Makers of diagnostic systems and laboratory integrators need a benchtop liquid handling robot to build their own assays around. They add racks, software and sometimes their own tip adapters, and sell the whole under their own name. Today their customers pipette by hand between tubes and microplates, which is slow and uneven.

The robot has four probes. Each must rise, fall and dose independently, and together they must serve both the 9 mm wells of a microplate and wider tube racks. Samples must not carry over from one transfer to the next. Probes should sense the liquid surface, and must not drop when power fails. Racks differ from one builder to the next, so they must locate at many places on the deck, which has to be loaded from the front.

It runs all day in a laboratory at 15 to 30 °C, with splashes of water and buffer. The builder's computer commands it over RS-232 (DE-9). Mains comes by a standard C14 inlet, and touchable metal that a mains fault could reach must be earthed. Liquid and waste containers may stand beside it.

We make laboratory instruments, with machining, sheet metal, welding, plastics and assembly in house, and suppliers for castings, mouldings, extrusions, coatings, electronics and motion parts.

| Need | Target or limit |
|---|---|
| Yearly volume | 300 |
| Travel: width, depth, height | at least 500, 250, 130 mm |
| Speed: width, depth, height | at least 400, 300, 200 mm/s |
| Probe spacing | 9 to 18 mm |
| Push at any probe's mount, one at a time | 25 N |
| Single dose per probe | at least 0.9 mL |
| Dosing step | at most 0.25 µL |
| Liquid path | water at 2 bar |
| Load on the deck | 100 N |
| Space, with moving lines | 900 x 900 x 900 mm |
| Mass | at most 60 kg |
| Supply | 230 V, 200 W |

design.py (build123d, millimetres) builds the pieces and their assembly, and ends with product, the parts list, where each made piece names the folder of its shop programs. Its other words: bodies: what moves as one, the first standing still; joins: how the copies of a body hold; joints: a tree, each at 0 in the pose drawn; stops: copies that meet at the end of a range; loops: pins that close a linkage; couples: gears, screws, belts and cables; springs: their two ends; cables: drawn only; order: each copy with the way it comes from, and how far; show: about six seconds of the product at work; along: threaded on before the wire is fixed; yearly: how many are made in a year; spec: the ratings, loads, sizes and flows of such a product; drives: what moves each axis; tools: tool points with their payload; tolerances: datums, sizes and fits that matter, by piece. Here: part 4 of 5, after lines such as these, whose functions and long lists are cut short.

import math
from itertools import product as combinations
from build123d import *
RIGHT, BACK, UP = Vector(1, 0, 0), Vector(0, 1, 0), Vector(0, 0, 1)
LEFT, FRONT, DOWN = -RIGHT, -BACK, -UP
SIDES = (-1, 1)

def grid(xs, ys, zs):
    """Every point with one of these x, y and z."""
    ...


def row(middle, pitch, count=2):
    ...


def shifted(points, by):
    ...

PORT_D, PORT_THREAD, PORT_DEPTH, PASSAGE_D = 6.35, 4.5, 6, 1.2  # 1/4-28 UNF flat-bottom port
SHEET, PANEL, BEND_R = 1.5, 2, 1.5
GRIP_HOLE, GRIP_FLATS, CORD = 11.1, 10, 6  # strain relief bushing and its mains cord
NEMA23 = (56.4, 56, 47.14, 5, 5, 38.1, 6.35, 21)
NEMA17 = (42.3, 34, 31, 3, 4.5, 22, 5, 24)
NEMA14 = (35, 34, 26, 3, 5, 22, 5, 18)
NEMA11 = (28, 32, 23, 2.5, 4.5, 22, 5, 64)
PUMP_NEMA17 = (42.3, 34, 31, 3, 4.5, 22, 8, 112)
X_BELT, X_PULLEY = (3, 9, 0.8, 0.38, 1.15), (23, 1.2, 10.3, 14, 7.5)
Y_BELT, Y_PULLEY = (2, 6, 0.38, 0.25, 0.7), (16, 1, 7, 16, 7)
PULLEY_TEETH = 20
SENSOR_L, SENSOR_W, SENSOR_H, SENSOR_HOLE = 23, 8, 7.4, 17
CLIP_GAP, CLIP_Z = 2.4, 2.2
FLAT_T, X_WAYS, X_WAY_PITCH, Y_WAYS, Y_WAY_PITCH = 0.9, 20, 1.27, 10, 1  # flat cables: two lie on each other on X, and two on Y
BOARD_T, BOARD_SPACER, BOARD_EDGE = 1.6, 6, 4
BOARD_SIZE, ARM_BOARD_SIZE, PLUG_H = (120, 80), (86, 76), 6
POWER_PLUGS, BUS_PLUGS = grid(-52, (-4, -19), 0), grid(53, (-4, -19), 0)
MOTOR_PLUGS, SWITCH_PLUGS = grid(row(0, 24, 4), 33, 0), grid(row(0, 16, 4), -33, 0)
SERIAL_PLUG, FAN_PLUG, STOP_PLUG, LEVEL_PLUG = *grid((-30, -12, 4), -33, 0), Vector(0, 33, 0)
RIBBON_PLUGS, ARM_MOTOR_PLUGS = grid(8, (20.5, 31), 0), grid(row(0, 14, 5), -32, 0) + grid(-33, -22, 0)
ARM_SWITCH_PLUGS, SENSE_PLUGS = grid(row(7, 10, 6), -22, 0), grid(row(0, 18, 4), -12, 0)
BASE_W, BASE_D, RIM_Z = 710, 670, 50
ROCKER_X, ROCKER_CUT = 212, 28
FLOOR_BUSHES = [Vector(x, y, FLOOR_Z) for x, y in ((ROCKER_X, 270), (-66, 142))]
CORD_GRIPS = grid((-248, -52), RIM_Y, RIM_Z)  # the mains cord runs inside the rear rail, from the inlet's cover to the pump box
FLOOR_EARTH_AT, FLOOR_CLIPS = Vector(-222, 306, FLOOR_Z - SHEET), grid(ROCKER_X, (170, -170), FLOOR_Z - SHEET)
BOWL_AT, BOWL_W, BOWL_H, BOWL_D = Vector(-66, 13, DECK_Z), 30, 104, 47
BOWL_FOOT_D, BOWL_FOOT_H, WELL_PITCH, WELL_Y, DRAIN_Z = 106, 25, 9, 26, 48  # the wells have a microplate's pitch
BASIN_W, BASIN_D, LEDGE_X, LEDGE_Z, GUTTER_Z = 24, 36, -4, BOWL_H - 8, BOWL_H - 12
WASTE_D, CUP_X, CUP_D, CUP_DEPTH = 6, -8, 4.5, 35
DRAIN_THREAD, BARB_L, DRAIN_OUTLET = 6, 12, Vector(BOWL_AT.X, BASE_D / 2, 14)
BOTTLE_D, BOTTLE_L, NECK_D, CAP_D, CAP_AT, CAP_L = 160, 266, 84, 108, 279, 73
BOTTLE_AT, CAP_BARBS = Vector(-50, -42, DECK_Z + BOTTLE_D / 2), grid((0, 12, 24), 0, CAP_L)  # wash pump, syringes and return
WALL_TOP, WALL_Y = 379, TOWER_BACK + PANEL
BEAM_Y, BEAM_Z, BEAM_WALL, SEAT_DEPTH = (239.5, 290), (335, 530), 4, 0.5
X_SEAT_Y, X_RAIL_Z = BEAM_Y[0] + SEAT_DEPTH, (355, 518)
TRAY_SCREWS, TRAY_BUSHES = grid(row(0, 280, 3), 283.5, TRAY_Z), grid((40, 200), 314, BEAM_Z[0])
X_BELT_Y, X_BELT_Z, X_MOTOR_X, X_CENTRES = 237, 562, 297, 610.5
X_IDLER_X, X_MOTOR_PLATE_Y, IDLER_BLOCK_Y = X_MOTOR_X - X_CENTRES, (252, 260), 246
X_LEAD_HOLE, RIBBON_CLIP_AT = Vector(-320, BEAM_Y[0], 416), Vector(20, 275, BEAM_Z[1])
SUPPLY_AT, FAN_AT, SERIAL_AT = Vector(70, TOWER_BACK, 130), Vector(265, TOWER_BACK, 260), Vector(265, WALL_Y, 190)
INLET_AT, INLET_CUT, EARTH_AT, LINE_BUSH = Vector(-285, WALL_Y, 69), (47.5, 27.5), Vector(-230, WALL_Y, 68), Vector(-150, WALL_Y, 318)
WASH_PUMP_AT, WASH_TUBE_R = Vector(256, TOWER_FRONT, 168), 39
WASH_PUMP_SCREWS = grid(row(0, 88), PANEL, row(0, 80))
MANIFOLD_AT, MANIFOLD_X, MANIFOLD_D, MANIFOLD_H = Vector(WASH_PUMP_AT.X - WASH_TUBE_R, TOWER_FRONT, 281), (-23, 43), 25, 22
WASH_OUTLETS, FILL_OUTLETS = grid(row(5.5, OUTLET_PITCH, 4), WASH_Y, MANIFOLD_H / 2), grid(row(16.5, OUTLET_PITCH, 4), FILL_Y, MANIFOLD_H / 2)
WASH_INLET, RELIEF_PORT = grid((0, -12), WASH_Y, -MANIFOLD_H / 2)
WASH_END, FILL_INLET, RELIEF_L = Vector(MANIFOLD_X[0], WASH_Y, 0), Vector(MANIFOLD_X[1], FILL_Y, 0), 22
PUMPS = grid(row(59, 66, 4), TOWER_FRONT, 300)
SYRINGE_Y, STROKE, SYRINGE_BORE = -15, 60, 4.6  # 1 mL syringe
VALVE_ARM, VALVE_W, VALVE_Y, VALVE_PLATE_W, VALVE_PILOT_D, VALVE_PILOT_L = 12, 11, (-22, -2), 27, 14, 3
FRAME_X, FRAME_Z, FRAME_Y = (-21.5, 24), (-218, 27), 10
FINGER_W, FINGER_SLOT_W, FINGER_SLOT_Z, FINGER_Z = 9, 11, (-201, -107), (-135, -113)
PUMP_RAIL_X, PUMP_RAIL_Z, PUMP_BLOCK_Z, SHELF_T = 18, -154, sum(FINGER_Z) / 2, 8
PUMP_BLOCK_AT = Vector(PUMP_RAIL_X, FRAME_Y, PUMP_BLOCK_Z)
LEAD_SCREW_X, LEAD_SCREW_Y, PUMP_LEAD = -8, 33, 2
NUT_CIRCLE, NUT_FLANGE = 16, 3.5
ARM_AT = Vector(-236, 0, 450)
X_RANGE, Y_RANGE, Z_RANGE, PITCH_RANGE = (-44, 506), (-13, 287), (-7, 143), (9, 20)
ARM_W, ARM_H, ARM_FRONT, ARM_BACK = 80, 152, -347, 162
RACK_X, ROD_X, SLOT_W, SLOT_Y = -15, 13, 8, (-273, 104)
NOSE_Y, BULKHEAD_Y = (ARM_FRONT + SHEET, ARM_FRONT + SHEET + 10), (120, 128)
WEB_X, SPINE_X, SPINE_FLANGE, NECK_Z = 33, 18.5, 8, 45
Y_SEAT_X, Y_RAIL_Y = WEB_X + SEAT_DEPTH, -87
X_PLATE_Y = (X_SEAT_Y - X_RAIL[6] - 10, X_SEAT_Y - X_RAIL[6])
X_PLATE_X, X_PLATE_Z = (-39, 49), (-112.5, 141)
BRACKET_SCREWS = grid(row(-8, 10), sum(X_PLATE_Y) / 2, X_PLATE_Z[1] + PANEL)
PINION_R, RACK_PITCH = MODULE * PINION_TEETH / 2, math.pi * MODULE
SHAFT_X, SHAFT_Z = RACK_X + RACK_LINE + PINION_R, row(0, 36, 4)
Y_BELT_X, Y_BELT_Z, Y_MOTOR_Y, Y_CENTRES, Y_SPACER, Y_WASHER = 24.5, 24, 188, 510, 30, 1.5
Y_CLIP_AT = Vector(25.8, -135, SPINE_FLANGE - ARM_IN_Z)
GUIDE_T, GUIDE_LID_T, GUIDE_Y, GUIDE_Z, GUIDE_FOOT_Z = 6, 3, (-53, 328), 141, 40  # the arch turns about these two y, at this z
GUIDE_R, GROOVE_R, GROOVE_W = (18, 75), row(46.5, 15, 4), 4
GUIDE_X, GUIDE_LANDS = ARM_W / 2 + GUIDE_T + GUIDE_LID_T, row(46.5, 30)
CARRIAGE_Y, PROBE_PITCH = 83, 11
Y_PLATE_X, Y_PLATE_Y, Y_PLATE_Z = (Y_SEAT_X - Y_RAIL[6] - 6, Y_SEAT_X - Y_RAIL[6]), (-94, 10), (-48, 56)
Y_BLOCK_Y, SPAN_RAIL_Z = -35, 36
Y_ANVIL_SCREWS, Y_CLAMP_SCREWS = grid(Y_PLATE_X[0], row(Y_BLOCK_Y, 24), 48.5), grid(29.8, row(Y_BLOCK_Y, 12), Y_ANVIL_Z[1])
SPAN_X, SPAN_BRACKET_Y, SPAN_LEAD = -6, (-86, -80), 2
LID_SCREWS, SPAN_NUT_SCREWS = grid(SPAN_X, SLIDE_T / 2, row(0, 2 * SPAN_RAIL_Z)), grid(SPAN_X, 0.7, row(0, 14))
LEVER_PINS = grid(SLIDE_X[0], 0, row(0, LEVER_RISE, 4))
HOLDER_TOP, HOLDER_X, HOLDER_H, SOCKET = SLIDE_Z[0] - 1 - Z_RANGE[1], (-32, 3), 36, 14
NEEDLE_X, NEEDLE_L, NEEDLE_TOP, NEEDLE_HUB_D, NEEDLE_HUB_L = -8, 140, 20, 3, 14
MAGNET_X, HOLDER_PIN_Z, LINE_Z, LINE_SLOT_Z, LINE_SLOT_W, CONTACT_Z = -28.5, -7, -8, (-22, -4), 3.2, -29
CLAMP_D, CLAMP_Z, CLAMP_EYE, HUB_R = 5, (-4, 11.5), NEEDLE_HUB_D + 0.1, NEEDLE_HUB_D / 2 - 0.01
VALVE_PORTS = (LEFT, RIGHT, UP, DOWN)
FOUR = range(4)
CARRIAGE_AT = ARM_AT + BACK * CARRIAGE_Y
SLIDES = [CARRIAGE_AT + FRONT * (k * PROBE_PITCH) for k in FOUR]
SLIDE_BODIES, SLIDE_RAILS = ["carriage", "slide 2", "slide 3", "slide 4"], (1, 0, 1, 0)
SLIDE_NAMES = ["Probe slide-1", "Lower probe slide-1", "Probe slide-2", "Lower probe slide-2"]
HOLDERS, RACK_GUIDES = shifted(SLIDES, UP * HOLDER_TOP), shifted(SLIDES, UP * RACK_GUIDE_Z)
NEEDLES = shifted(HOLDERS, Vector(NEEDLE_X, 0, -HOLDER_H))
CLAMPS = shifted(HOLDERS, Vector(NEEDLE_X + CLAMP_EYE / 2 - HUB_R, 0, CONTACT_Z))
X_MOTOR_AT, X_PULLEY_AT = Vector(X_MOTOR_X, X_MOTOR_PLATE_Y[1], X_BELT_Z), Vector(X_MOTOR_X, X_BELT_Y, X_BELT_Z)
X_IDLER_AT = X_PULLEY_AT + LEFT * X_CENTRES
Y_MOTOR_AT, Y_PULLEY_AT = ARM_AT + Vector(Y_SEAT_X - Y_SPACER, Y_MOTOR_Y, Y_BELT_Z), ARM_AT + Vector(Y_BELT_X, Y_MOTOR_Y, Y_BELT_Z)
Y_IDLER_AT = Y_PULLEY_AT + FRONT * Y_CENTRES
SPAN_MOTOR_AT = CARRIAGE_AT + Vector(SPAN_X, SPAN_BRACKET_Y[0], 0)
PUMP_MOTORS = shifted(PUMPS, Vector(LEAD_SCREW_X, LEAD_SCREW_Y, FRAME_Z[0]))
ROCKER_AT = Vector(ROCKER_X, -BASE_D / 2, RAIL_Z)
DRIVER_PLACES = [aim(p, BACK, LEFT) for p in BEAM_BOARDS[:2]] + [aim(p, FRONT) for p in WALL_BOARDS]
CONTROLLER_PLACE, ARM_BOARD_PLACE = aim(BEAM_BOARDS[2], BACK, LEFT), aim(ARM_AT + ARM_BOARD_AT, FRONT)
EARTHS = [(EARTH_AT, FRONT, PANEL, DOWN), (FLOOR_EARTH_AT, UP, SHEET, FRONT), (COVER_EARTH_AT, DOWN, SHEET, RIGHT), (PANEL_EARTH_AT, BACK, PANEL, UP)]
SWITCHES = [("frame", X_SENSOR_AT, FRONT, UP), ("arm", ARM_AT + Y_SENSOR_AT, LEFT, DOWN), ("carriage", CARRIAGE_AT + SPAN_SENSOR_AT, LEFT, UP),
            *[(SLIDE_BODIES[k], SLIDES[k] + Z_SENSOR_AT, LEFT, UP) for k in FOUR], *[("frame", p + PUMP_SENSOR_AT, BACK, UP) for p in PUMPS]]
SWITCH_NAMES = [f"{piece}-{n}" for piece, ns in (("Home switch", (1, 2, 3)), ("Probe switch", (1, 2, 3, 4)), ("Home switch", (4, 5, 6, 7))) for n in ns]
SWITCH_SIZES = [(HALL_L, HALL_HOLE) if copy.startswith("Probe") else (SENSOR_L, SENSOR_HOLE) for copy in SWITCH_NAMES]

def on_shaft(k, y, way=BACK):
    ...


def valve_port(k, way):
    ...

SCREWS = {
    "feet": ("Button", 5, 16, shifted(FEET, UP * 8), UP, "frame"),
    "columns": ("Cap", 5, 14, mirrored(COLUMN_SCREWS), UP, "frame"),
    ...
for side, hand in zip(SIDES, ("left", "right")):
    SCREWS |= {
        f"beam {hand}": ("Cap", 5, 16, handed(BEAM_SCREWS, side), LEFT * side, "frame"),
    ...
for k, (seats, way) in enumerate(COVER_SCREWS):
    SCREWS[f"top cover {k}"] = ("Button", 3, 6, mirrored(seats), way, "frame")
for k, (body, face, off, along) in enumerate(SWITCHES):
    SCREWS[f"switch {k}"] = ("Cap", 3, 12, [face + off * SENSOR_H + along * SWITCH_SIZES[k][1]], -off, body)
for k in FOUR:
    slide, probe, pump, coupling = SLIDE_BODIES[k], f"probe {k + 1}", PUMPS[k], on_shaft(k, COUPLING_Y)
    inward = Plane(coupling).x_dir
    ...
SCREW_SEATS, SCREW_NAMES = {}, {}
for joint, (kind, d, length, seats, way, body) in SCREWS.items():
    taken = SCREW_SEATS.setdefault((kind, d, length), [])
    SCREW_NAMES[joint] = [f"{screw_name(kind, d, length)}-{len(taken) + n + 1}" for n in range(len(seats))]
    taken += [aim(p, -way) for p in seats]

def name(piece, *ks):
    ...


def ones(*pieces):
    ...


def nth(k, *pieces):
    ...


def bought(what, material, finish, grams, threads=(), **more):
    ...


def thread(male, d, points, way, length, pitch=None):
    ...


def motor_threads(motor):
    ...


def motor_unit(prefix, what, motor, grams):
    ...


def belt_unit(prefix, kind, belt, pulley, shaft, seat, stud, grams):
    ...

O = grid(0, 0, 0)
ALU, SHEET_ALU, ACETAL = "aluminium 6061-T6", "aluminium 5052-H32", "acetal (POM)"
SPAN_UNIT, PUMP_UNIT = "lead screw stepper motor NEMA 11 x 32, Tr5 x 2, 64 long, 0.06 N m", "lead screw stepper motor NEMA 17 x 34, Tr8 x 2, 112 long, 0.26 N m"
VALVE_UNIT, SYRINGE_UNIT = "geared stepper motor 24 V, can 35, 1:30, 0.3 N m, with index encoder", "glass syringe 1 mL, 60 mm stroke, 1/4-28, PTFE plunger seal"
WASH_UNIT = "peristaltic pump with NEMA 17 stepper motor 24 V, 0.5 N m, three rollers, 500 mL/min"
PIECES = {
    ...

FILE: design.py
    **motor_unit("X", "NEMA stepper motor 23, 56 x 56, D shaft 6.35, 2 A, 1.2 N m", NEMA23, (690, 10)),
    **motor_unit("Y", "NEMA stepper motor 17, 42 x 34, D shaft 5, 1 A, 0.26 N m", NEMA17, (216, 4)),
    **motor_unit("Z", "NEMA stepper motor 14, 35 x 34, D shaft 5, 0.8 A, 0.18 N m", NEMA14, (166, 4)),
    **belt_unit("X", "HTD 3M", X_BELT, X_PULLEY, NEMA23[6], IDLER_BLOCK_Y - X_BELT_Y, (5, 10), (25, 11)),
    **belt_unit("Y", "GT2", Y_BELT, Y_PULLEY, NEMA17[6], WEB_X - Y_BELT_X, (4, 5), (8, 6)),
    "X belt clamp": bought("belt clamp plate for HTD 3M, 9 wide", "aluminium", "aluminium", 6),
    "Y belt clamp": bought("belt clamp plate for GT2, 6 wide", "aluminium", "aluminium", 4, thread(False, 3, grid(row(0, 12), Y_BELT_X - Y_CLAMP_SCREWS[0].X, 0), UP, 5)),
    "Span motor": bought(SPAN_UNIT, "laminated steel", "black paint", 105, motor_threads(NEMA11)),
    "Span lead screw": bought(SPAN_UNIT, "stainless steel 303", "rolled steel", 11, thread(True, 5, grid(0, 0, 3), UP, NEMA11[7] - 3, SPAN_LEAD)),
    "Span nut": bought(SPAN_UNIT, "brass", "brass", 6, thread(False, 5, O, UP, 10, SPAN_LEAD) + thread(False, 2, grid(0, [p.Z for p in SPAN_NUT_SCREWS], 0), UP, 3)),
    "Shoulder screw": bought("shoulder screw 4 x 3.4, M3, with locking patch", "stainless steel 303", "stainless steel", 1.3, thread(True, 3, O, DOWN, 5)),
    "Drag plunger": bought("spring plunger M3 with acetal pin and locking patch, 4 N", "stainless steel 303", "blackened steel", 0.3, thread(True, 3, grid(0, 0, 1), UP, 6)),
    "Needle": bought("sampling needle 2 x 0.8 x 160, stainless, with plain hub 3 and stub for 1.5 mm tube", "stainless steel 316", "stainless steel", 4.5),
    "Tube fitting": bought("tube nut 1/4-28 with ferrule, 2.5 mm tube", "PEEK", "#d8d8d8 plastic", 0.6, thread(True, PORT_D, grid(0, 0, 1.5), DOWN, 5.5)),
    "Port plug": bought("port plug 1/4-28", "PEEK", "#d8d8d8 plastic", 0.6, thread(True, PORT_D, grid(0, 0, 1.5), DOWN, 5.5)),
    "Inlet barb": bought("hose barb 4 mm, 1/4-28", "PP", "white plastic", 0.6, thread(True, PORT_D, O, DOWN, 4)),
    "Relief valve": bought("relief valve 1/4-28 to hose barb 3 mm, opens at 1.5 bar", "PEEK", "black plastic", 1.6, thread(True, PORT_D, grid(0, 0, 1), DOWN, 5)),
    "Drain barb": bought("hose barb 5 mm, M8, with sealing shoulder", "PP", "white plastic", 0.8, thread(True, 8, O, DOWN, DRAIN_THREAD)),
    "Pump motor": bought(PUMP_UNIT, "laminated steel", "black paint", 214, motor_threads(PUMP_NEMA17)),
    "Pump lead screw": bought(PUMP_UNIT, "stainless steel 304", "rolled steel", 39, thread(True, 8, grid(0, 0, 3), UP, PUMP_NEMA17[7] - 3, PUMP_LEAD)),
    "Pump nut": bought(PUMP_UNIT, "brass", "brass", 14, thread(False, 8, grid(0, 0, NUT_FLANGE), DOWN, 10 + NUT_FLANGE, PUMP_LEAD) + thread(False, 3, grid(0, row(0, NUT_CIRCLE), 0), UP, NUT_FLANGE)),
    "Valve motor": bought(VALVE_UNIT, "steel", "zinc steel", 105), "Valve motor shaft": bought(VALVE_UNIT, "stainless steel 303", "ground steel", 3),
    "Syringe barrel": bought(SYRINGE_UNIT, "glass", "clear", 12, thread(True, PORT_D, grid(0, 0, -1), UP, 5)),
    "Syringe plunger": bought(SYRINGE_UNIT, "stainless steel 316", "stainless steel", 9, thread(False, 3, grid(0, 0, FINGER_Z[1] + VALVE_ARM), UP, 5.5)),
    "Wash pump head": bought(WASH_UNIT, "PC", "clear", 260, thread(False, 4, shifted(WASH_PUMP_SCREWS, FRONT * PANEL), FRONT, 12)),
    "Wash pump clips": bought(WASH_UNIT, ACETAL, "#e4e2d4 plastic", 12), "Wash pump motor": bought(WASH_UNIT, "laminated steel", "black paint", 350),
    "Wash pump rotor": bought(WASH_UNIT, "stainless steel 303", "stainless steel", 150), "Wash pump tube": bought(WASH_UNIT, "silicone", "#e8d8a8 rubber", 8),
    "Bottle": bought("wide-mouth bottle 4 L", "PP", "#dfe2d8 plastic", 330, thread(True, NECK_D, grid(0, 0, CAP_AT), UP, 40, 4)),
    "Bottle cap": bought("filling cap with vent, two dip tubes and three hose barbs", "PP", "white plastic", 110, thread(False, NECK_D, O, UP, 40, 4)),
}

BODIES = {
    "frame": [],
    "x pulley": ones("X motor shaft", "X pulley"), "x idler": ones("X idler"),
    "arm": [*ones("X carriage", "X belt anvil", "X belt clamp", "Cable bracket", "Arm board", "Spine", "Cheek", "Bulkhead", "Nose plate", "Arm cover", "Arm side", "Tube guide", "Tube guide lid",
                  "Guide post", "Y rail", "Y motor", "Y idler stud", "Y belt"), *name("Arm dowel", 0, 1), *name("Post spacer", 0, 1), *name("Y buffer", 0, 1), *name("Cable clip", 2), *name("Board spacer", *range(12, 16)),
            *[copy for k in FOUR for copy in nth(k, "X rail block", "Motor spacer", "Motor washer", "Z motor", "Bearing outer ring")]],
    "y pulley": ones("Y motor shaft", "Y pulley"), "y idler": ones("Y idler"),
    "carriage": [*ones("Y rail block", "Y carriage", "Y belt anvil", "Y belt clamp", "Span bracket", "Span motor"), *name("Span rail", 0, 1)],
    "slide 2": name("Span rail block", 0), "slide 3": name("Span rail block", 1), "slide 4": name("Span rail block", 2) + ones("Span nut"),
    "span screw": ones("Span lead screw"), "span lever": ones("Span lever"), "wash rotor": ones("Wash pump rotor")}
for k in FOUR:
    BODIES[SLIDE_BODIES[k]] += [SLIDE_NAMES[k], *nth(k, "Slide lid", "Shoulder screw", "Guide rod", "Rack bush", "Stop bush"), *name("Pinion bush", 2 * k, 2 * k + 1)]
    BODIES |= {f"z shaft {k + 1}": nth(k, "Z motor shaft", "Coupling", "Z shaft", "Bearing inner ring"), f"pinion {k + 1}": nth(k, "Pinion"),
               f"probe {k + 1}": nth(k, "Rack", "Rack guide", "Probe holder", "Magnet", "Needle", "Needle clamp", "Sense terminal", "Nut M3") + name("Drag plunger", 2 * k, 2 * k + 1) + name("Spring pin", 2 * k, 2 * k + 1),
               f"plunger {k + 1}": nth(k, "Plunger carriage", "Pump rail block", "Pump nut", "Syringe plunger"),
               f"pump screw {k + 1}": nth(k, "Pump lead screw"), f"valve {k + 1}": nth(k, "Valve plug", "Thrust washer", "Valve motor shaft")}
for copy, switch in zip(SWITCH_NAMES, SWITCHES):
    BODIES[switch[0]] += [copy]
for joint, names in SCREW_NAMES.items():
    BODIES[SCREWS[joint][-1]] += names


def moves(joint, kind, on, body, point, axis, span=None, **more):
    return {"name": joint, "type": kind, "on": on, "moves": body, "at": list(point), "axis": list(axis), **({"range": list(span)} if span else {}), **more}


def spread(k):
    """How far slide k moves from the drawn pitch to the least and the most."""
    return [k * (pitch - PROBE_PITCH) for pitch in PITCH_RANGE]


RAISED = {f"z{k + 1}": Z_RANGE[1] for k in FOUR}
JOINTS = [
    moves("x", "slide", "frame", "arm", Vector(ARM_AT.X, X_PLATE_Y[1], sum(X_RAIL_Z) / 2), RIGHT, X_RANGE, after=RAISED),
    moves("x pulley", "hinge", "frame", "x pulley", X_PULLEY_AT, FRONT), moves("x idler", "hinge", "frame", "x idler", X_IDLER_AT, FRONT),
    moves("y", "slide", "arm", "carriage", CARRIAGE_AT + Vector(Y_PLATE_X[1], Y_BLOCK_Y, 0), FRONT, Y_RANGE),
    moves("y pulley", "hinge", "arm", "y pulley", Y_PULLEY_AT, RIGHT), moves("y idler", "hinge", "arm", "y idler", Y_IDLER_AT, RIGHT),
    moves("span", "slide", "carriage", "slide 4", SLIDES[3], FRONT, spread(3)),
    *[moves(f"spread {k + 1}", "slide", "carriage", SLIDE_BODIES[k], SLIDES[k], FRONT, spread(k)) for k in (1, 2)],
    moves("span screw", "hinge", "carriage", "span screw", SPAN_MOTOR_AT, BACK),
    moves("span lever", "hinge", "carriage", "span lever", CARRIAGE_AT + LEVER_PINS[0], RIGHT),
    moves("wash pump", "hinge", "frame", "wash rotor", WASH_PUMP_AT, BACK)]
COUPLES = [
    {"follows": "x pulley", "drive": "x", "ratio": 360 / (PULLEY_TEETH * X_BELT[0]), "between": ones("X pulley", "X belt clamp"), "belt": "X belt-1"},
    {"follows": "x idler", "drive": "x pulley", "between": ones("X idler", "X pulley"), "belt": "X belt-1"},
    {"follows": "y pulley", "drive": "y", "ratio": 360 / (PULLEY_TEETH * Y_BELT[0]), "between": ones("Y pulley", "Y belt clamp"), "belt": "Y belt-1"},
    {"follows": "y idler", "drive": "y pulley", "between": ones("Y idler", "Y pulley"), "belt": "Y belt-1"},
    {"follows": "span screw", "drive": "span", "ratio": 360 / SPAN_LEAD, "between": ones("Span lead screw", "Span nut"), "unit": True}]
DRIVES = [
    {"joint": "x", "by": ones("X motor", "X motor shaft"), "rated": 50, "peak": 80, "speed": 500},
    {"joint": "y", "by": ones("Y motor", "Y motor shaft"), "rated": 18, "peak": 26, "speed": 350},
    {"joint": "span", "by": ones("Span motor", "Span lead screw"), "rated": 30, "peak": 50, "speed": 30},
    {"joint": "wash pump", "by": ones("Wash pump motor", "Wash pump rotor"), "rated": 0.35, "peak": 0.5, "speed": 1200}]
for k in FOUR:
    n = k + 1
    JOINTS += [
        moves(f"z{n}", "slide", SLIDE_BODIES[k], f"probe {n}", SLIDES[k] + RIGHT * RACK_X, UP, Z_RANGE),
        moves(f"pinion {n}", "hinge", SLIDE_BODIES[k], f"pinion {n}", on_shaft(k, SLIDES[k].Y).position, BACK),
        moves(f"z shaft {n}", "hinge", "arm", f"z shaft {n}", on_shaft(k, BULKHEAD_Y[1]).position, BACK),
        moves(f"p{n}", "slide", "frame", f"plunger {n}", PUMPS[k] + PUMP_BLOCK_AT, DOWN, (0, STROKE)),
        moves(f"pump screw {n}", "hinge", "frame", f"pump screw {n}", PUMP_MOTORS[k], UP),
        moves(f"v{n}", "hinge", "frame", f"valve {n}", PUMPS[k], BACK, (-90, 90))]  # syringe to bottle, syringe to probe, wash pump to probe
    COUPLES += [
        {"follows": f"pinion {n}", "drive": f"z{n}", "ratio": math.degrees(1 / PINION_R), "between": nth(k, "Pinion", "Rack")},
        {"follows": f"z shaft {n}", "drive": f"pinion {n}", "ratio": 1, "between": nth(k, "Z shaft", "Pinion")},
        {"follows": f"pump screw {n}", "drive": f"p{n}", "ratio": 360 / PUMP_LEAD, "between": nth(k, "Pump lead screw", "Pump nut"), "unit": True}]
    DRIVES += [
        {"joint": f"z{n}", "by": nth(k, "Z motor", "Z motor shaft"), "rated": 25, "peak": 34, "speed": 250},
        {"joint": f"p{n}", "by": nth(k, "Pump motor", "Pump lead screw"), "rated": 150, "peak": 220, "speed": 30},
        {"joint": f"v{n}", "by": nth(k, "Valve motor", "Valve motor shaft"), "rated": 0.2, "peak": 0.3, "speed": 300}]

BASE_RAILS = ones("Front rail", "Right rail", "Rear rail", "Left rail")
BUSHES = {"Base floor-1": name("Cable bush", 0, 1), "Beam tray-1": name("Cable bush", 2, 3), "Back wall-1": name("Cable bush", 4), "Rear rail-1": name("Cable bush", 5, 6), "X beam-1": name("Lead bush", 0, 1)}
CLINCHED = {"Base floor-1": name("Clinch nut", *FOUR) + name("Earth stud", 1), "Back wall-1": name("Earth stud", 0) + name("Standoff", *range(8)),
            "Inlet cover-1": name("Cover nut", 0, 1) + name("Earth stud", 2), "Pump panel-1": name("Earth stud", 3)}
DOWELLED = [ones("Left beam end", "X beam"), ones("Left beam end", "Left column"), ones("Right beam end", "X beam"), ones("Right beam end", "Right column")]
JOINS = [
    *[[a, b, "weld"] for a, b in zip(BASE_RAILS, BASE_RAILS[1:] + BASE_RAILS[:1])], *[["Base floor-1", rail, "weld"] for rail in BASE_RAILS],  # the base is MIG welded
    *[[stiffener, other, "weld"] for stiffener in name("Stiffener", 0, 1, 2) for other in ones("Front rail", "Rear rail", "Base floor")],
    *[[copy, sheet, "press"] for sheet, fasteners in CLINCHED.items() for copy in fasteners],
    *[[copy, wall, "press"] for wall, bushes in BUSHES.items() for copy in bushes],
    *[[f"Rivet nut-{k + 1}", f"Stiffener-{k // 2 * 2 + 1}", "stake"] for k in FOUR],
    ["Mains inlet-1", "Back wall-1", "snap"], ["Stop switch-1", "Front rail-1", "snap"], *[[grip, "Rear rail-1", "snap"] for grip in name("Cord grip", 0, 1)],
    *[[dowel, piece, "press"] for k, pair in enumerate(DOWELLED) for dowel in name("Tower dowel", 2 * k, 2 * k + 1) for piece in pair],
    *[[dowel, piece, "press"] for dowel in name("Arm dowel", 0, 1) for piece in ones("Spine", "X carriage")],
    *[[side, "Guard front-1", "glue"] for side in name("Guard side", 0, 1) + ones("Name plate")],  # the guard is solvent cemented, acrylic to acrylic
    *[[clip, seat, "glue"] for clip, seat in zip(name("Cable clip", 0, 1, 2) + ones("Ribbon clip"), ones("Base floor", "Base floor", "Spine", "X beam"))],
    ["Bottle-1", "Deck-1", "rests"],  # it lies here empty for transport; at work it stands beside the base and the deck is clear
    ["Deck peg-1", "Deck-1", "rests"],
    *[[copy, SLIDE_NAMES[k], "glue"] for k in FOUR for copy in nth(k, "Rack bush", "Stop bush", "Guide rod")],  # these are set in retaining compound, metal in metal
    *[[bush, seat, "press"] for k in FOUR for bush, seat in zip(name("Pinion bush", 2 * k, 2 * k + 1), (SLIDE_NAMES[k], *nth(k, "Slide lid")))],
    *[[f"Spring pin-{2 * k + n + 1}", copy, "press"] for k in FOUR for n, piece in enumerate(("Probe holder", "Rack guide")) for copy in nth(k, "Rack", piece)],
    *[[*nth(k, "Magnet", "Probe holder"), "press"] for k in FOUR],
    *[[f"Bearing outer ring-{k + 1}", "Nose plate-1", "press"] for k in FOUR],
    *[[*nth(k, "Bearing inner ring", "Z shaft"), "press"] for k in FOUR]]  # a push fit that comes apart by hand


def put(names, way=None, travel=40):
    return {"put": names, **({} if way is None else {"from": list(way), "travel": travel})}


def fix(*joints):
    return [put(SCREW_NAMES[joint], -SCREWS[joint][4], SCREWS[joint][2] + 8) for joint in joints]


def fix_rail(joint, along, divide, *parked):
    """The screws before and beyond a point of the rail; for each half the blocks are pushed out of the way."""
    _, _, length, seats, way, _ = SCREWS[joint]
    halves = [[n for n, p in zip(SCREW_NAMES[joint], seats) if (p.dot(along) > divide) == beyond] for beyond in (False, True)]
    return [{**put(half, -way, length + 8), **({"aside": {copy: list(along * by) for copy, by in blocks.items()}} if blocks else {})} for half, blocks in zip(halves, parked)]


def aside(group, steps, way, travel):
    return [{"group": group, "steps": steps}, put([f"@{group}"], way, travel)]


def fit_switch(k):
    return [put([SWITCH_NAMES[k]], SWITCHES[k][2], 12), *fix(f"switch {k}")]


def fit_earth(k):
    return [put(name("Earth terminal", k), EARTHS[k][1], 12), put(name("Nut M4", k), EARTHS[k][1], 12)]


def pump_steps(k):
    drive = [put(nth(k, "Pump motor", "Pump lead screw", "Pump nut")), put(nth(k, "Pump shelf"), UP, 130), *fix(f"pump motor {k}")]
    module = [put(nth(k, "Pump frame")), *fit_switch(7 + k), put(nth(k, "Pump rail", "Pump rail block"), BACK),
              *fix_rail(f"pump rail {k}", UP, PUMPS[k].Z + PUMP_RAIL_Z + 5, {}, {f"Pump rail block-{k + 1}": -50}),
              *aside(f"plunger carriage {k + 1}", [put(nth(k, "Plunger carriage")), *fix(f"pump target {k}")], BACK, 60), *fix(f"pump block {k}"),
              *aside(f"pump drive {k + 1}", drive, DOWN, 130), *fix(f"shelf {k}", f"pump nut {k}")]
    valve = [put(nth(k, "Valve body")), *[put(nth(k, piece), BACK, 25) for piece in ("Valve plug", "Thrust washer", "Valve spring", "Valve plate")], *fix(f"valve body {k}"),
             put(nth(k, "Syringe barrel", "Syringe plunger"), DOWN, 15), *[put(name("Tube fitting", 3 * k + n), VALVE_PORTS[n], 15) for n in range(3)]]
    return [*aside(f"pump {k + 1}", module, BACK, 60), *fix(f"pump frame {k}"), *aside(f"valve head {k + 1}", valve, FRONT, 40), *fix(f"valve {k}", f"plunger {k}"),
            put(nth(k, "Valve motor", "Valve motor shaft"), BACK), *fix(f"valve motor {k}")]


def slide_steps(k):
    slide = [put([SLIDE_NAMES[k]]), put(nth(k, "Rack bush"), DOWN, 15), put(nth(k, "Stop bush"), UP, 20), put(name("Pinion bush", 2 * k), BACK, 15), *fit_switch(3 + k)]
    lid = [put(nth(k, "Slide lid")), put(name("Pinion bush", 2 * k + 1), FRONT, 10)]
    push = put(SCREW_NAMES[f"push {k}"], UP * SIDES[SLIDE_RAILS[k]], 30)
    return [*aside(f"probe slide {k + 1}", slide, BACK, 200), push, *fix(f"slide {k}", *["span nut"] * (k == 3)), put(nth(k, "Rack"), UP, 320), put(nth(k, "Pinion"), BACK, 20),
            *aside(f"slide lid {k + 1}", lid, BACK, 20), *fix(f"lid {k}"), put(nth(k, "Guide rod"), UP, 25)]


def probe_steps(k):
    holder = [put(nth(k, "Probe holder")), put(nth(k, "Magnet"), UP, 10), put(nth(k, "Needle clamp"), RIGHT, 25), put(nth(k, "Needle"), DOWN, 30), *fix(f"contact {k}"),
              put(nth(k, "Sense terminal"), RIGHT, 10), put(nth(k, "Nut M3"), RIGHT, 10)]
    return [put(nth(k, "Rack guide"), UP, 260), put(name("Drag plunger", 2 * k, 2 * k + 1), RIGHT, 10), *aside(f"holder {k + 1}", holder, DOWN, 25), put(name("Spring pin", 2 * k, 2 * k + 1), LEFT, 30)]


BEAM_STEPS = [
    put(ones("X beam")), put(name("X rail", 0) + name("X rail block", 0, 2), FRONT), put(name("X rail", 1) + name("X rail block", 1, 3), FRONT),
    *fix_rail("X rails", RIGHT, 0, dict.fromkeys(name("X rail block", *FOUR), 400), {}), *fit_switch(0),
    put(ones("Ribbon clip"), UP, 10), put(name("Lead bush", 0), FRONT, 12), put(name("Lead bush", 1) + name("Board spacer", *range(12)), BACK), put(name("Driver board", 0, 1) + ones("Controller board"), BACK), *fix("beam boards"),
    *aside("x idler unit", [put(ones("X idler block")), put(ones("X idler", "X idler stud"), FRONT, 20)], UP, 50), *fix("idler block"),
    put(ones("Left beam end"), LEFT), put(ones("Right beam end"), RIGHT), *fix("beam left", "beam right", "jack"),
    put(name("Tower dowel", 0, 1), LEFT, 25), put(name("Tower dowel", 4, 5), RIGHT, 25), put(name("X buffer", 0), RIGHT, 12), put(name("X buffer", 1), LEFT, 12),
    *aside("x drive", [put(ones("X motor plate")), put(ones("X motor", "X motor shaft"), BACK), *fix("X motor"), put(ones("X pulley"), FRONT, 25), *fix("X pulley")], UP, 80), *fix("X motor plate"),
    {"put": ones("X belt"), "in_place": "wound"},
    *aside("x carriage", [put(ones("X carriage")), put(ones("X belt anvil"), BACK), *fix("X anvil")], FRONT, 80), *fix("X blocks"), put(ones("X belt clamp"), UP, 8), *fix("X clamp"),
    put(ones("Cable bracket"), UP), *fix("cable bracket"), put(name("Board spacer", *range(12, 16)), FRONT), put(ones("Arm board"), FRONT), *fix("arm board"),
    *aside("tray", [put(ones("Beam tray")), put(name("Cable bush", 2, 3), UP, 15)], DOWN, 90), *fix("tray")]
MANIFOLD_STEPS = [put(ones("Manifold")), put(name("Tube fitting", *range(12, 20)), UP, 15), put(ones("Port plug"), LEFT, 15), put(name("Inlet barb", 1), RIGHT, 15),
                  put(ones("Inlet barb"), DOWN, 15), put(ones("Relief valve"), DOWN, 15)]
BOX_STEPS = [
    put(ones("Pump panel")), put(name("Earth stud", 3), FRONT, 20), *fit_earth(3), *[step for k in FOUR for step in pump_steps(k)],
    put(ones("Wash pump head", "Wash pump clips", "Wash pump motor", "Wash pump rotor", "Wash pump tube"), FRONT, 70), *fix("wash pump"),
    *aside("manifold", MANIFOLD_STEPS, FRONT, 40), *fix("manifold"), put(name("Pump box side", 0), LEFT), put(name("Pump box side", 1), RIGHT), *fix("box front")]
WALL_STEPS = [
    put(ones("Back wall")), put(["Cable bush-5", "Earth stud-1", *name("Standoff", *range(8))], BACK, 20), *fit_earth(0), put(ones("Mains inlet", "Serial socket"), BACK, 50),
    put(name("Jack post", 0, 1), BACK, 15), put(name("Jack nut", 0, 1), FRONT, 15),
    put(ones("Power supply", "Fan") + name("Driver board", 2, 3), FRONT), *fix("supply", "fan", "wall boards"), put(name("Nut M4", *range(4, 8)), FRONT, 15)]
CARRIAGE_STEPS = [
    put(ones("Y carriage")), put(name("Span rail", 0) + name("Span rail block", 0, 2), LEFT), put(name("Span rail", 1) + name("Span rail block", 1), LEFT),
    *fix_rail("span rails", BACK, CARRIAGE_Y - 35, *[dict(zip(name("Span rail block", 0, 1, 2), by)) for by in ((3.5, 3.5, 10.5), (-35.5, -35.5, -28.5))]),
    put(ones("Span bracket"), LEFT), put(ones("Y belt anvil"), RIGHT), *fix("span bracket", "Y anvil"),
    put(ones("Span motor", "Span lead screw", "Span nut"), FRONT, 80), *fix("span motor"), *fit_switch(2)]
Z_DRIVE_STEPS = [
    put(ones("Bulkhead")), *[put(nth(k, "Z motor", "Z motor shaft"), BACK) for k in FOUR], *fix("Z motors"), put(name("Coupling", *FOUR), FRONT, 20), *fix(*[f"coupling rear {k}" for k in FOUR])]
ARM_STEPS = [
    put(ones("Spine")), put(name("Cable clip", 2), LEFT, 25), put(ones("Y rail", "Y rail block"), LEFT), *fix_rail("Y rail", BACK, Y_RAIL_Y + 5, {}, {"Y rail block-1": -200}),
    put(name("Y buffer", 0, 1), LEFT, 15), *fit_switch(1),
    *aside("y carriage", CARRIAGE_STEPS, LEFT, 60), *fix("Y block"), put(ones("Y belt clamp"), FRONT, 90), put(ones("Y idler", "Y idler stud"), LEFT, 25),
    *[step for k in reversed(FOUR) for step in slide_steps(k)], put(ones("Span lever"), LEFT, 15), put(name("Shoulder screw", *FOUR), LEFT, 15),
    put(name("Motor spacer", *FOUR), LEFT), *aside("y drive", [put(ones("Y motor", "Y motor shaft")), put(ones("Y pulley"), RIGHT, 25), *fix("Y pulley")], LEFT, 60),
    put(name("Motor washer", *FOUR), RIGHT, 10), *fix("Y motor"),
    *aside("z drives", Z_DRIVE_STEPS, LEFT, 90), *fix("bulkhead"), {"put": ones("Y belt"), "in_place": "threaded"}, *fix("Y clamp"),
    put(name("Z shaft", *FOUR), FRONT, 460), *fix(*[f"coupling front {k}" for k in FOUR]),
    *aside("nose", [put(ones("Nose plate")), *[put(nth(k, "Bearing outer ring", "Bearing inner ring"), BACK, 12) for k in FOUR]], FRONT, 20), *fix("nose"),
    put(ones("Cheek"), LEFT, 20), *fix("cheek"), put(ones("Arm side"), RIGHT, 100), *fix("arm right"), put(ones("Arm cover"), UP, 420), *fix("arm top", "arm left"),
    *[step for k in FOUR for step in probe_steps(k)]]
GUIDE_STEPS = [put(ones("Tube guide")), put(ones("Tube guide lid"), RIGHT), *fix("tube guide lid"), put(ones("Guide post"), RIGHT), *fix("post top")]

ORDER = [
    put(ones("Front rail")), put(ones("Right rail"), RIGHT), put(ones("Left rail"), LEFT), put(ones("Rear rail"), BACK), put(name("Stiffener", 0, 1, 2), UP, 60), put(ones("Base floor"), UP),
    put(name("Clinch nut", *FOUR) + name("Rivet nut", *FOUR), DOWN, 50), put(name("Foot", *FOUR), DOWN), *fix("feet"), put(name("Cable bush", 0) + name("Cord grip", 0, 1), UP, 15), put(ones("Stop switch"), FRONT, 40),
    put(name("Cable clip", 0, 1) + name("Earth stud", 1), DOWN, 60), *fit_earth(1),
    put(name("Cable bush", 5), BACK, 15), {"put": name("Cable bush", 6), "path": [list(FRONT * 10), list(DOWN * 40)]},
    put(ones("Left column", "Right column"), UP), *fix("columns"), *aside("beam", BEAM_STEPS, UP, 80),
    *[{"put": names, "path": [list(way * 22), list(FRONT * BASE_D)]} for hand, way, k in (("left", RIGHT, 2), ("right", LEFT, 6)) for names in (SCREW_NAMES[f"lap {hand}"], name("Tower dowel", k, k + 1))],
    *aside("pump box", BOX_STEPS, FRONT, 250), *fix("box floor"), put(name("Cable bush", 1), UP, 15), *aside("back wall", WALL_STEPS, BACK, 60), *fix("back wall"),
    {"group": "inlet cover", "steps": [put(ones("Inlet cover")), put(name("Cover nut", 0, 1), FRONT, 10), put(name("Earth stud", 2), UP, 15), *fit_earth(2)]},
    {"put": ["@inlet cover"], "path": [list(FRONT * 100), list(UP * 20), list(FRONT * BASE_D)]}, *fix("inlet cover"),
    put(ones("Deck"), UP), *fix("deck"), *aside("wash bowl", [put(ones("Wash bowl")), put(ones("Splash plate"), FRONT), *fix("splash plate"), put(ones("Drain barb"), BACK, 15)], UP, 40), *fix("wash bowl"),
    *aside("arm", ARM_STEPS, FRONT, 120), *fix("neck left", "neck right"), put(name("Arm dowel", 0, 1), RIGHT, 25),
    *aside("guard", [put(ones("Guard front")), put(name("Guard side", 0, 1), BACK), put(ones("Name plate"), FRONT)], FRONT, 620), *fix("guard left", "guard right"),
    put(ones("Left end plate"), LEFT), put(ones("Right end plate"), RIGHT), *fix("end plate left", "end plate right"), put(ones("Top cover"), UP, 240), *fix("top cover 0", "top cover 1", "top cover 2"),
    *aside("tube guide", GUIDE_STEPS, RIGHT, 60), *fix("tube guide"), {"put": name("Post spacer", 0, 1), "path": [list(FRONT * 20), list(RIGHT * 40), list(UP * BASE_D)]}, *fix("post"),
    put(ones("Deck peg"), UP, 15), *aside("bottle", [put(ones("Bottle")), put(ones("Bottle cap"), RIGHT, 50)], UP, 100)]


def cable(d, finish, *legs, r=None):
    """A run through corners, each rounded to r or to a radius of its own; a leg is a body and the corners that it carries."""
    corners = [(body, Vector(*tuple(p)[:3]), (*p, r or 4 * d)[3]) for body, *points in legs for p in points]
    corners = corners[:1] + [b for a, b in zip(corners, corners[1:]) if (b[1] - a[1]).length > 0.1]
    spans = [b[1] - a[1] for a, b in zip(corners, corners[1:])]
    turns = [math.radians(a.get_angle(b)) for a, b in zip(spans, spans[1:])]
    wanted = [0, *[c[2] * math.tan(turn / 2) for c, turn in zip(corners[1:], turns)], 0]
    share = [min(1, 0.96 * span.length / max(a + b, 0.01)) for span, a, b in zip(spans, wanted, wanted[1:])]
    ways = [span.normalized() for span in spans]
    through = [(corners[0][0], corners[0][1], ways[0])]
    for k, ((body, p, radius), turn) in enumerate(zip(corners[1:], turns)):
        cut, come, go = wanted[k + 1] * min(share[k:k + 2]), ways[k], ways[k + 1]
        crown = [(body, p + (go - come).normalized() * cut * math.tan(turn / 4), (come + go).normalized())] if cut > 15 else []
        through += [(body, p - come * cut, come), *crown, (body, p + go * cut, go)] if cut > 0.2 else [(body, p, go)]
    through.append((corners[-1][0], corners[-1][1], ways[-1]))
    return {"d": d, "finish": finish, "through": [[body, [round(v, 2) for v in p], [round(v, 3) for v in way]] for body, p, way in through]}


def cores(colours, d, *legs, r=None):
    """The cores of a lead of this diameter, side by side; they fan out to their pins at both ends."""
    share = math.sin(math.pi / len(colours))
    core_d, run, points = d * share / (1 + share), cable(d, None, *legs, r=r)["through"], []
    side = Plane((0, 0, 0), z_dir=run[0][2]).x_dir
    for (_, _, before), (body, p, way) in zip(run[:1] + run, run):
        middle = (Vector(before) + Vector(way)).normalized()
        side = side - middle * 2 * side.dot(middle)
        points.append((body, Vector(p), side * ((d - core_d) / 2), way))
    for n, (colour, pin) in enumerate(zip(colours, row(0, PIN_PITCH, len(colours)))):
        offsets = [out.rotate(Axis((0, 0, 0), way), 360 * n / len(colours)) for *_, out, way in points]
        for end in (0, -1):
            offsets[end] = (UP if abs(run[end][2][0]) > 0.7 else RIGHT) * pin
        yield {"d": round(core_d, 1), "finish": f"{colour} plastic", "through": [[body, [round(v, 2) for v in p + by], way] for (body, p, _, way), by in zip(points, offsets)]}


def tie(run, k, d, finish):
    body, point, way = run["through"][k]
    return {"d": d, "finish": finish, "through": [[body, [round(v + side * 1.5 * w, 2) for v, w in zip(point, way)], way] for side in SIDES]}


def plug(place, spot, out=14):
    """A plug's mouth, and where its lead turns."""
    return [(place * Pos(spot + UP * (BOARD_T + PLUG_H + h))).position for h in (0, out)]


def route(start, *moves):
    """Corners from a start; each move is a point, or the coordinates that change."""
    corners = list(start) if isinstance(start, list) else [start]
    for move in moves:
        last = corners[-1]
        corners += move if isinstance(move, list) else [move if isinstance(move, Vector) else Vector(move.get("x", last.X), move.get("y", last.Y), move.get("z", last.Z))]
    return corners


def into(place, spot, out=14):
    return plug(place, spot, out)[::-1]


def via(bush, way, offset=Vector(), reach=16):
    return [bush + offset - way * reach, bush + offset + way * reach]


def terminal(n):
    """The supply's screws, from below: live, neutral, earth, three minus, three plus."""
    screw = SUPPLY_AT + Vector(-99, -16.5, (n - 4) * 9.5)
    return [screw, screw + FRONT * (22 + 2 * n)]


def switch_end(k):
    _, face, off, along = SWITCHES[k]
    return face + off * SENSOR_H / 2 + along * SWITCH_SIZES[k][0]


PIN_PITCH = 2.5
MOTOR_CORES, SWITCH_CORES, PAIR = ("black", "white", "red", "yellow"), ("red", "white", "black"), ("red", "black")
MOTOR_LEAD, SIGNAL_LEAD, WIRE, POWER_LEAD, STRAND, COAX, LINE, HOSE = 2.6, 1.8, 2.2, 4, 1.3, 1.8, 2.5, 8
GREY, DARK, RED, WHITE, BLUE_GREY, BEIGE = "grey plastic", "black rubber", "red plastic", "white plastic", "#93a5c4 plastic", "#e8d8a8 rubber"
Z_DRIVER, XY_DRIVER, PLUNGER_DRIVER, VALVE_DRIVER = DRIVER_PLACES
AROUND = [Vector(2.4, 0, 0).rotate(Axis.Z, 90 * k) for k in FOUR]  # side by side in a bush
CORD_Z = 23


def mains_wires():
    """A sheathed cord inside the rear rail, gripped at both ends. Back wall, base, inlet cover and pump panel are earthed at studs of their own."""
    tabs, earth, (inlet, supply) = grid(row(INLET_AT.X, 9, 3), WALL_Y - 34, INLET_AT.Z), "#9ab53a plastic", CORD_GRIPS
    run = lambda by: [inlet + by + UP * 9, *[(p.X + by.X, p.Y + by.Y, CORD_Z, 3 * CORD) for p in CORD_GRIPS], supply + by + UP * 9]
    yield cable(CORD, GREY, ("frame", *run(Vector())))
    for n, colour in enumerate(("brown plastic", "blue plastic", earth)):
        inside, screw = run(Vector(0, 1.3, 0).rotate(Axis.Z, 120 * n)), terminal(n)
        yield cable(WIRE, colour, ("frame", *route(tabs[n], {"y": 280 + 3 * n}, {"x": inside[0].X, "z": 74}, {"y": inside[0].Y}), *inside[1:3], *route(inside[3], {"z": 72}, {"y": screw[1].Y, "z": screw[1].Z}, screw[::-1])))
    wall, floor, cover, panel = [p + way * (t + 1.2) + along * 10 for p, way, t, along in EARTHS]
    yield cable(WIRE, earth, ("frame", *route(tabs[2], {"y": 292}, {"x": -255}, {"x": wall.X, "y": 318, "z": wall.Z}, wall)))
    yield cable(WIRE, earth, ("frame", *route(tabs[2], {"y": 294}, {"x": -258, "y": 272, "z": 56}, {"x": floor.X, "z": floor.Z}, floor)))
    yield cable(WIRE, earth, ("frame", *route(tabs[2], {"y": 286}, {"x": -235, "y": cover.Y}, {"z": cover.Z}, cover)))
    yield cable(WIRE, earth, ("frame", *route(terminal(2), {"x": panel.X - 20}, {"x": panel.X, "y": 240}, {"y": panel.Y}, panel)))


def power_leads():
    tabs, bush = [ROCKER_AT + p for p in grid(row(0, 12), 28, row(0, 10))], FLOOR_BUSHES[0]
    to_switch = lambda n, tab: route(via(bush, DOWN, AROUND[n]), {"x": row(ROCKER_X, WIRE, 4)[n], "y": bush.Y - 40}, {"y": FLOOR_CLIPS[0].Y + 20, "z": FLOOR_CLIPS[0].Z - CLIP_Z},
                                     {"y": FLOOR_CLIPS[1].Y - 20}, {"x": tab.X, "y": tab.Y + 30, "z": tab.Z}, tab)
    feed = plug(VALVE_DRIVER, POWER_PLUGS[1], 24)
    yield cable(WIRE, RED, ("frame", *route(terminal(8), {"x": bush.X - 40}, {"x": bush.X + 2.4, "y": bush.Y, "z": 110}, to_switch(0, tabs[0]))))
    yield cable(WIRE, RED, ("frame", *route(shifted(feed, UP * 2), {"x": bush.X, "y": bush.Y + 2.4, "z": 180}, to_switch(1, tabs[1]))))
    yield cable(WIRE, DARK, ("frame", *route(shifted(feed, DOWN * 2), {"z": terminal(5)[0].Z}, terminal(5)[::-1])))
    yield cable(POWER_LEAD, DARK, ("frame", *route(plug(VALVE_DRIVER, POWER_PLUGS[0], 26), into(PLUNGER_DRIVER, POWER_PLUGS[1], 26))))
    yield cable(POWER_LEAD, DARK, ("frame", *route(plug(PLUNGER_DRIVER, POWER_PLUGS[0], 40), {"x": TRAY_BUSHES[0].X - 2}, via(TRAY_BUSHES[0], UP, LEFT * 2, 26), {"y": 320, "z": 400}, into(XY_DRIVER, POWER_PLUGS[1], 18))))
    yield cable(POWER_LEAD, DARK, ("frame", *route(plug(XY_DRIVER, POWER_PLUGS[0], 24), into(Z_DRIVER, POWER_PLUGS[1], 24))))
    for n, colour, side in ((7, RED, 1), (4, DARK, -1)):
        through = via(TRAY_BUSHES[0], UP, Vector(2, side * 1.5, 0))
        yield cable(SIGNAL_LEAD, colour, ("frame", *route(terminal(n), {"x": 77, "z": 190}, {"z": 290}, through, {"z": 385}, {"x": 160}, shifted(into(CONTROLLER_PLACE, POWER_PLUGS[0]), UP * 2 * side))))
    down = lambda n: via(TRAY_BUSHES[1], DOWN, AROUND[n], 20)
    for n in (0, 1):
        yield cable(STRAND, GREY, ("frame", *route(shifted(plug(CONTROLLER_PLACE, STOP_PLUG), RIGHT * (2 * n - 1)), {"x": 175, "z": 380}, via(TRAY_BUSHES[1], DOWN, RIGHT * (1.3 * n - 0.65), 20),
                                                  {"x": bush.X, "y": bush.Y, "z": 280}, to_switch(2 + n, tabs[2 + n]))))
    yield from cores(SWITCH_CORES, MOTOR_LEAD, ("frame", *route(plug(CONTROLLER_PLACE, SERIAL_PLUG), {"x": 190, "z": 390}, down(1), {"x": 222, "y": 296, "z": 290}, {"z": SERIAL_AT.Z}, {"x": SERIAL_AT.X}, SERIAL_AT + FRONT * 9)))
    yield from cores(PAIR, SIGNAL_LEAD, ("frame", *route(plug(CONTROLLER_PLACE, FAN_PLUG), {"x": 185, "z": 385}, down(0), {"z": FAN_AT.Z + 15}, {"x": FAN_AT.X - 30})))
    yield cable(SIGNAL_LEAD, GREY, ("frame", *route(plug(CONTROLLER_PLACE, BUS_PLUGS[1], 20), {"x": 160, "z": 375}, down(2), {"y": 302, "z": 290}, into(VALVE_DRIVER, BUS_PLUGS[0], 20))))
    for a, b, spots in ((VALVE_DRIVER, PLUNGER_DRIVER, (1, 0)), (CONTROLLER_PLACE, XY_DRIVER, (0, 1)), (XY_DRIVER, Z_DRIVER, (0, 1))):
        yield cable(SIGNAL_LEAD, GREY, ("frame", *route(plug(a, BUS_PLUGS[spots[0]], 19), into(b, BUS_PLUGS[spots[1]], 19))))


def tower_leads():
    for k, pump in enumerate(PUMPS):
        socket = PUMP_MOTORS[k] + Vector(0, PUMP_NEMA17[0] / 2 - 4, 4.5 - PUMP_NEMA17[1])
        yield from cores(MOTOR_CORES, MOTOR_LEAD, ("frame", *route(socket, {"y": 238 + 4 * k}, {"z": 265}, into(PLUNGER_DRIVER, MOTOR_PLUGS[k], 36))))
        yield from cores(MOTOR_CORES, MOTOR_LEAD, ("frame", *route(pump + Vector(0, FRAME_Y + 32, 10), {"y": 226 + 4 * k}, into(VALVE_DRIVER, MOTOR_PLUGS[k], 30))))
        yield from cores(SWITCH_CORES, SIGNAL_LEAD, ("frame", *route(pump + Vector(0, FRAME_Y + 32, -10), {"y": 222 + 4 * k}, into(VALVE_DRIVER, SWITCH_PLUGS[k], 44))))
        yield from cores(SWITCH_CORES, SIGNAL_LEAD, ("frame", *route(switch_end(7 + k), {"z": 227}, {"y": 255 + 3 * k}, into(PLUNGER_DRIVER, SWITCH_PLUGS[k], 20))))
    yield from cores(MOTOR_CORES, POWER_LEAD, ("frame", *route(X_MOTOR_AT + Vector(4 - NEMA23[0] / 2, NEMA23[1] - 4.5, 0), {"x": 230}, {"x": 180, "y": 328, "z": 500}, {"x": 20}, into(XY_DRIVER, MOTOR_PLUGS[1], 24))))
    yield from cores(MOTOR_CORES, MOTOR_LEAD, ("frame", *route(WASH_PUMP_AT + Vector(0, 50, 12), {"y": 250}, {"x": 205, "y": 285, "z": 280}, via(TRAY_BUSHES[1], UP, AROUND[3], 20), {"y": 324, "z": 492}, {"x": 30},
                                                   into(XY_DRIVER, MOTOR_PLUGS[0], 20))))
    yield from cores(SWITCH_CORES, SIGNAL_LEAD, ("frame", *route(switch_end(0), {"z": X_LEAD_HOLE.Z - 13}, X_LEAD_HOLE + FRONT * 13, {"y": 318}, {"x": -90}, into(XY_DRIVER, SWITCH_PLUGS[1]))))


def x_ribbons():
    """Two 20-way ribbons, one on the other, roll on top of the beam and are split into leads at their fixed end."""
    ribbons = ([(Z_DRIVER, spot, 4) for spot in MOTOR_PLUGS] + [(Z_DRIVER, spot, 1) for spot in SWITCH_PLUGS],
               [(XY_DRIVER, spot, 4) for spot in MOTOR_PLUGS[2:]] + [(XY_DRIVER, spot, 2) for spot in SWITCH_PLUGS[2:]] + [(CONTROLLER_PLACE, LEVEL_PLUG, 8)])
    turn = ARM_AT.X + BRACKET_SCREWS[0].X - 48
    for layer, (header, leads) in enumerate(zip(RIBBON_PLUGS, ribbons)):
        low, high = BEAM_Z[1] + CLIP_Z - 0.5 + layer, ARM_AT.Z + X_PLATE_Z[1] + PANEL + 1.6 - layer
        pins = [plug(place, spot + RIGHT * pin, 10 + 3 * layer) for place, spot, count in leads for pin in row(0, X_WAY_PITCH, count)]
        for across, pin in zip(row(0, X_WAY_PITCH, X_WAYS), pins):
            y, mouth = RIBBON_CLIP_AT.Y + across, plug(ARM_BOARD_PLACE, header + RIGHT * across, 13 - 2 * layer)
            bend = [(turn, y, z, (high - low) / 2) for z in (low, high)]
            fixed = route(pin, {"z": 505 + across}, {"x": RIBBON_CLIP_AT.X + 30 + across}, {"z": low}, {"y": y}, {"x": RIBBON_CLIP_AT.X - 10})
            yield cable(FLAT_T, GREY, ("frame", *fixed, *bend), ("arm", *route(Vector(mouth[0].X, y, high), {"y": mouth[1].Y}, mouth[::-1])), r=5)


def arm_leads():
    x, z = ARM_AT.X, ARM_AT.Z
    forward = lambda spot, lane, y: route(plug(ARM_BOARD_PLACE, spot, 12), {"z": z + 50}, {"x": x + lane, "y": 172}, {"y": y})
    socket = Y_MOTOR_AT + Vector(4.5 - NEMA17[1], 0, NEMA17[0] / 2 - 4)
    yield from cores(MOTOR_CORES, MOTOR_LEAD, ("arm", *route(plug(ARM_BOARD_PLACE, ARM_MOTOR_PLUGS[0], 12), socket)))
    for k in FOUR:
        socket = ARM_AT + Vector(SHAFT_X + NEMA14[0] / 2 - 4, BULKHEAD_Y[1] + NEMA14[1] - 4.5, SHAFT_Z[k])
        yield from cores(MOTOR_CORES, 2.2, ("arm", *route(forward(ARM_MOTOR_PLUGS[1 + k], 18.5 - k, socket.Y), *[{"z": socket.Z}] * (k < 3), socket)))
    yield from cores(SWITCH_CORES, SIGNAL_LEAD, ("arm", *route(forward(ARM_SWITCH_PLUGS[5], 19.5, 151), {"z": z - 41}, {"y": 108}, {"x": switch_end(1).X, "y": 90, "z": z - 50}, {"y": switch_end(1).Y}, switch_end(1))))
    edge = CARRIAGE_Y + Y_PLATE_Y[0] - 6
    leads = zip(ARM_MOTOR_PLUGS[5:] + ARM_SWITCH_PLUGS[:5], [MOTOR_CORES] + [SWITCH_CORES] * 5)
    ways = [(n, spot, colour, pin) for n, (spot, colours) in enumerate(leads) for colour, pin in zip(colours, row(0, 1, len(colours)))]
    for way, (n, spot, colour, pin) in enumerate(ways):
        layer, across = way // Y_WAYS - 0.5, row(0, Y_WAY_PITCH, Y_WAYS)[way % Y_WAYS]
        lane, low, high = x + Y_CLIP_AT.X + across, z + Y_CLIP_AT.Z + CLIP_Z + layer, z - 21 - layer
        fixed = route(forward(spot + RIGHT * 2 * pin, 15.5 + across, 146 - layer), {"z": z + 5}, {"x": lane, "z": z - 30 + layer}, {"y": 105}, {"y": 70, "z": low}, {"y": Y_CLIP_AT.Y - 8})
        bend = ("arm", *[(lane, -184, h, (high - low) / 2) for h in (low, high)])
        if n == 0:
            socket = SPAN_MOTOR_AT + Vector(NEMA11[0] / 2 - 4, 4.5 - NEMA11[1], 2 * pin)
            tail = [("carriage", *route(Vector(lane, socket.Y, high), {"z": socket.Z}, socket))]
        elif n == 1:
            end = switch_end(2) + RIGHT * pin
            tail = [("carriage", *route(Vector(lane, edge + pin, high), {"x": end.X}, {"z": z + 20}, {"y": end.Y}, end))]
        else:
            end = switch_end(1 + n) + Vector(-2, pin, 0)
            tail = [("carriage", *route(Vector(lane, edge - n + pin, high), {"x": x - 35}, {"y": end.Y - 25, "z": z - 2 * n})), (SLIDE_BODIES[n - 2], *route(Vector(x - 35, end.Y, z - 25), {"z": end.Z + 7}, end))]
        yield cable(FLAT_T, f"{colour} plastic", ("arm", *fixed), bend, *tail, r=5)


def hanging(k, z, out, *last):
    """The loop from the tube guide to a probe, which it reaches level, at this height on the holder."""
    belly, end = Vector(ARM_AT.X + 118 + out, -25 + 6 * k, 280 - 3 * k), HOLDERS[k] + Vector(HOLDER_X[1], 0, z)
    return [("carriage", (belly.X - 75, -60, 385, 120), (belly.X + 15, belly.Y, belly.Z + 15, 45)),
            (f"probe {k + 1}", (belly.X - 15, end.Y - 25, 196 + out / 3, 28), (end.X + 62, end.Y, end.Z, 30), end + RIGHT * 45, *last)]


def over_guide(x, r, bend, foot):
    """From the front end of the tube guide's top down its front leg."""
    return [(ARM_AT.X + x, GUIDE_Y[0] - r, ARM_AT.Z + z, radius) for z, radius in ((GUIDE_Z + r, bend), (foot, 60))]


def probe_runs():
    groove, middle = ARM_W / 2 + GUIDE_T - GROOVE_W / 2, (ARM_W / 2 + GUIDE_X) / 2
    for k, r in enumerate(GROOVE_R):
        mouth, bush = valve_port(k, LEFT) + LEFT * 9.5, LINE_BUSH + AROUND[k].rotate(Axis.X, 90)
        to_wall = [mouth, (mouth.X - 9, mouth.Y, mouth.Z, 12), (mouth.X - 42, 143, 338 + 4 * k, 60), *[(-62, 143 - 2 * k, 346 + 5 * k, 150)] * (k > 0), (bush.X, 145, bush.Z, 16), (bush.X, WALL_Y + 28 + 4 * k, bush.Z, 20)]
        rear = ARM_AT + Vector(groove, GUIDE_Y[1] + r, GUIDE_Z + r)
        slack = [(bush.X + 20, WALL_Y + 28 + 4 * k, 110, 30), (rear.X, rear.Y, 110, 30)]
        stub = NEEDLES[k] + UP * NEEDLE_TOP
        line = cable(LINE, BLUE_GREY, ("frame", *to_wall, *slack), ("arm", (rear.X, rear.Y, ARM_AT.Z + GUIDE_FOOT_Z), (*rear, r), *over_guide(groove, r, r, 5)),
                     *hanging(k, LINE_Z, 8 * k, (stub.X, stub.Y, HOLDERS[k].Z + LINE_Z, 3 * LINE), stub))
        yield from (line, tie(line, -4, 7, WHITE))
        lane, inner = middle - 0.9 + 1.8 * (k % 2), GUIDE_R[0] - 3 - 1.8 * (k // 2)
        riser = route(plug(ARM_BOARD_PLACE, SENSE_PLUGS[k], 18), {"x": ARM_AT.X + lane, "y": 178, "z": ARM_AT.Z + 51}, {"y": 156}, {"z": ARM_AT.Z + GUIDE_Z + inner})
        tag, under = CLAMPS[k] + Vector(CLAMP_Z[1] + 2.4, 0, 8), LINE_Z - (LINE + COAX) / 2
        yield cable(COAX, DARK, ("arm", *riser, *over_guide(lane, inner, 18, 5)), *hanging(k, under, 5 * k - 9, HOLDERS[k] + Vector(30, 0, under), tag + RIGHT * 8, tag))
    inner = GUIDE_R[0] - 3.9
    wrap = cable(6, BEIGE, ("arm", (ARM_AT.X + middle, 145, ARM_AT.Z + GUIDE_Z + inner), *over_guide(middle, inner, 18, GUIDE_FOOT_Z - 10)))  # spiral wrap round the sensing leads
    yield from (wrap, tie(wrap, 1, 7.5, WHITE), tie(wrap, -2, 7.5, WHITE))


def supply_runs():
    for k in FOUR:
        mouth, outlet, top = valve_port(k, RIGHT) + RIGHT * 9.5, MANIFOLD_AT + FILL_OUTLETS[3 - k] + UP * 9.5, 346 - 4 * k
        yield cable(LINE, BLUE_GREY, ("frame", mouth, (mouth.X + 9, mouth.Y, mouth.Z, 12), (min(mouth.X + 34, outlet.X - 25), outlet.Y + 3 - 2 * k, top, 50 - 10 * k), (outlet.X, outlet.Y, top, 20), outlet))
        mouth, outlet, top = valve_port(k, UP) + UP * 9.5, MANIFOLD_AT + WASH_OUTLETS[3 - k] + UP * 9.5, 352 - 3 * k
        yield cable(LINE, BLUE_GREY, ("frame", mouth, (mouth.X, mouth.Y, top, 20), (outlet.X, outlet.Y, top, 20), outlet))
    left, right = [WASH_PUMP_AT + Vector(side * WASH_TUBE_R, -18, 76) for side in SIDES]
    wash, fill, back = [BOTTLE_AT + Vector(CAP_AT + barb.Z + 10, barb.X, 0) for barb in CAP_BARBS]
    yield cable(6, BEIGE, ("frame", left, MANIFOLD_AT + WASH_INLET + DOWN * BARB_L))
    loop = [(325, 10, 298, 90), (368, -108, 262, 45), (370, -112, 160, 40)]
    hose = cable(HOSE, BEIGE, ("frame", right, (right.X, right.Y, 300, 28), *loop, (350, wash.Y, wash.Z, 32), wash))
    ties = [k for k, (_, point, way) in enumerate(hose["through"]) if way[2] < -0.99]
    yield from (hose, *[tie(hose, k, HOSE + 2, WHITE) for k in ties])
    barb = MANIFOLD_AT + FILL_INLET + RIGHT * BARB_L
    yield cable(5, "clear", ("frame", barb, (305, barb.Y, barb.Z, 16), *[(x + 2, y + 6, z - 2, r) for x, y, z, r in loop], (352, fill.Y, fill.Z, 28), fill))
    relief = MANIFOLD_AT + RELIEF_PORT + DOWN * RELIEF_L
    yield cable(4, "clear", ("frame", relief, (*(relief + DOWN * 9), 12), (184, relief.Y, 218, 25), (184, relief.Y, 100, 30), (335, 120, 100, 30), (345, back.Y, back.Z, 20), back))
    drain = BOWL_AT + Vector(0, BOWL_D + BARB_L, DRAIN_Z)
    yield cable(HOSE, "clear", ("frame", *route(drain, {"y": FLOOR_BUSHES[1].Y}, {"z": DRAIN_OUTLET.Z}, DRAIN_OUTLET + BACK * 25)), r=3 * HOSE)


# Rails: mains 230 V, 1 A, through the inlet's fuse and switch to the supply; 24 V, 8.8 A from the supply, straight to the controller (0.5 A)
# and through one pole of the stop switch to the four driver boards (8 A in all); its other pole tells the controller. Each board makes its own 3.3 V.
# Driver 1: the four Z motors (0.8 A) and their home switches. Driver 2: wash pump (1.2 A), X (2 A), Y (1 A), span (0.7 A) and three home switches.
# Driver 3: the four pump motors (1 A) and their home switches. Driver 4: the four valve motors (0.3 A) and their indexes.
# Controller: RS-232 to the computer, RS-485 to the drivers (biased here, and terminated on drivers 1 and 3 at its two ends), the fan (0.1 A) and the four level signals.
# Each driver stage reports a stall to its processor, which stops all axes.
# The arm's motors and switches are reached through the ribbons and the arm board, which also carries the four level oscillators.
CABLES = [*mains_wires(), *power_leads(), *tower_leads(), *x_ribbons(), *arm_leads(), *probe_runs(), *supply_runs()]


def all_four(joint, value):
    return {f"{joint}{k + 1}": value for k in FOUR}


def through_valve(start, end, turn, shut):
    return {"of": "water", "bar": 2, "in": list(valve_port(0, start)), "out": list(valve_port(0, end)), "open": {"v1": turn}, "shut": {"v1": shut}, "bore": 1}


TO_BOWL = {"x": BOWL_AT.X - ARM_AT.X - NEEDLE_X, "y": CARRIAGE_Y - BOWL_AT.Y - WELL_Y - 1.5 * WELL_PITCH, "span": spread(3)[0]}
INTO_CUP = BOWL_AT.Z + LEDGE_Z - CUP_DEPTH + 4 - (NEEDLES[0].Z - NEEDLE_L)
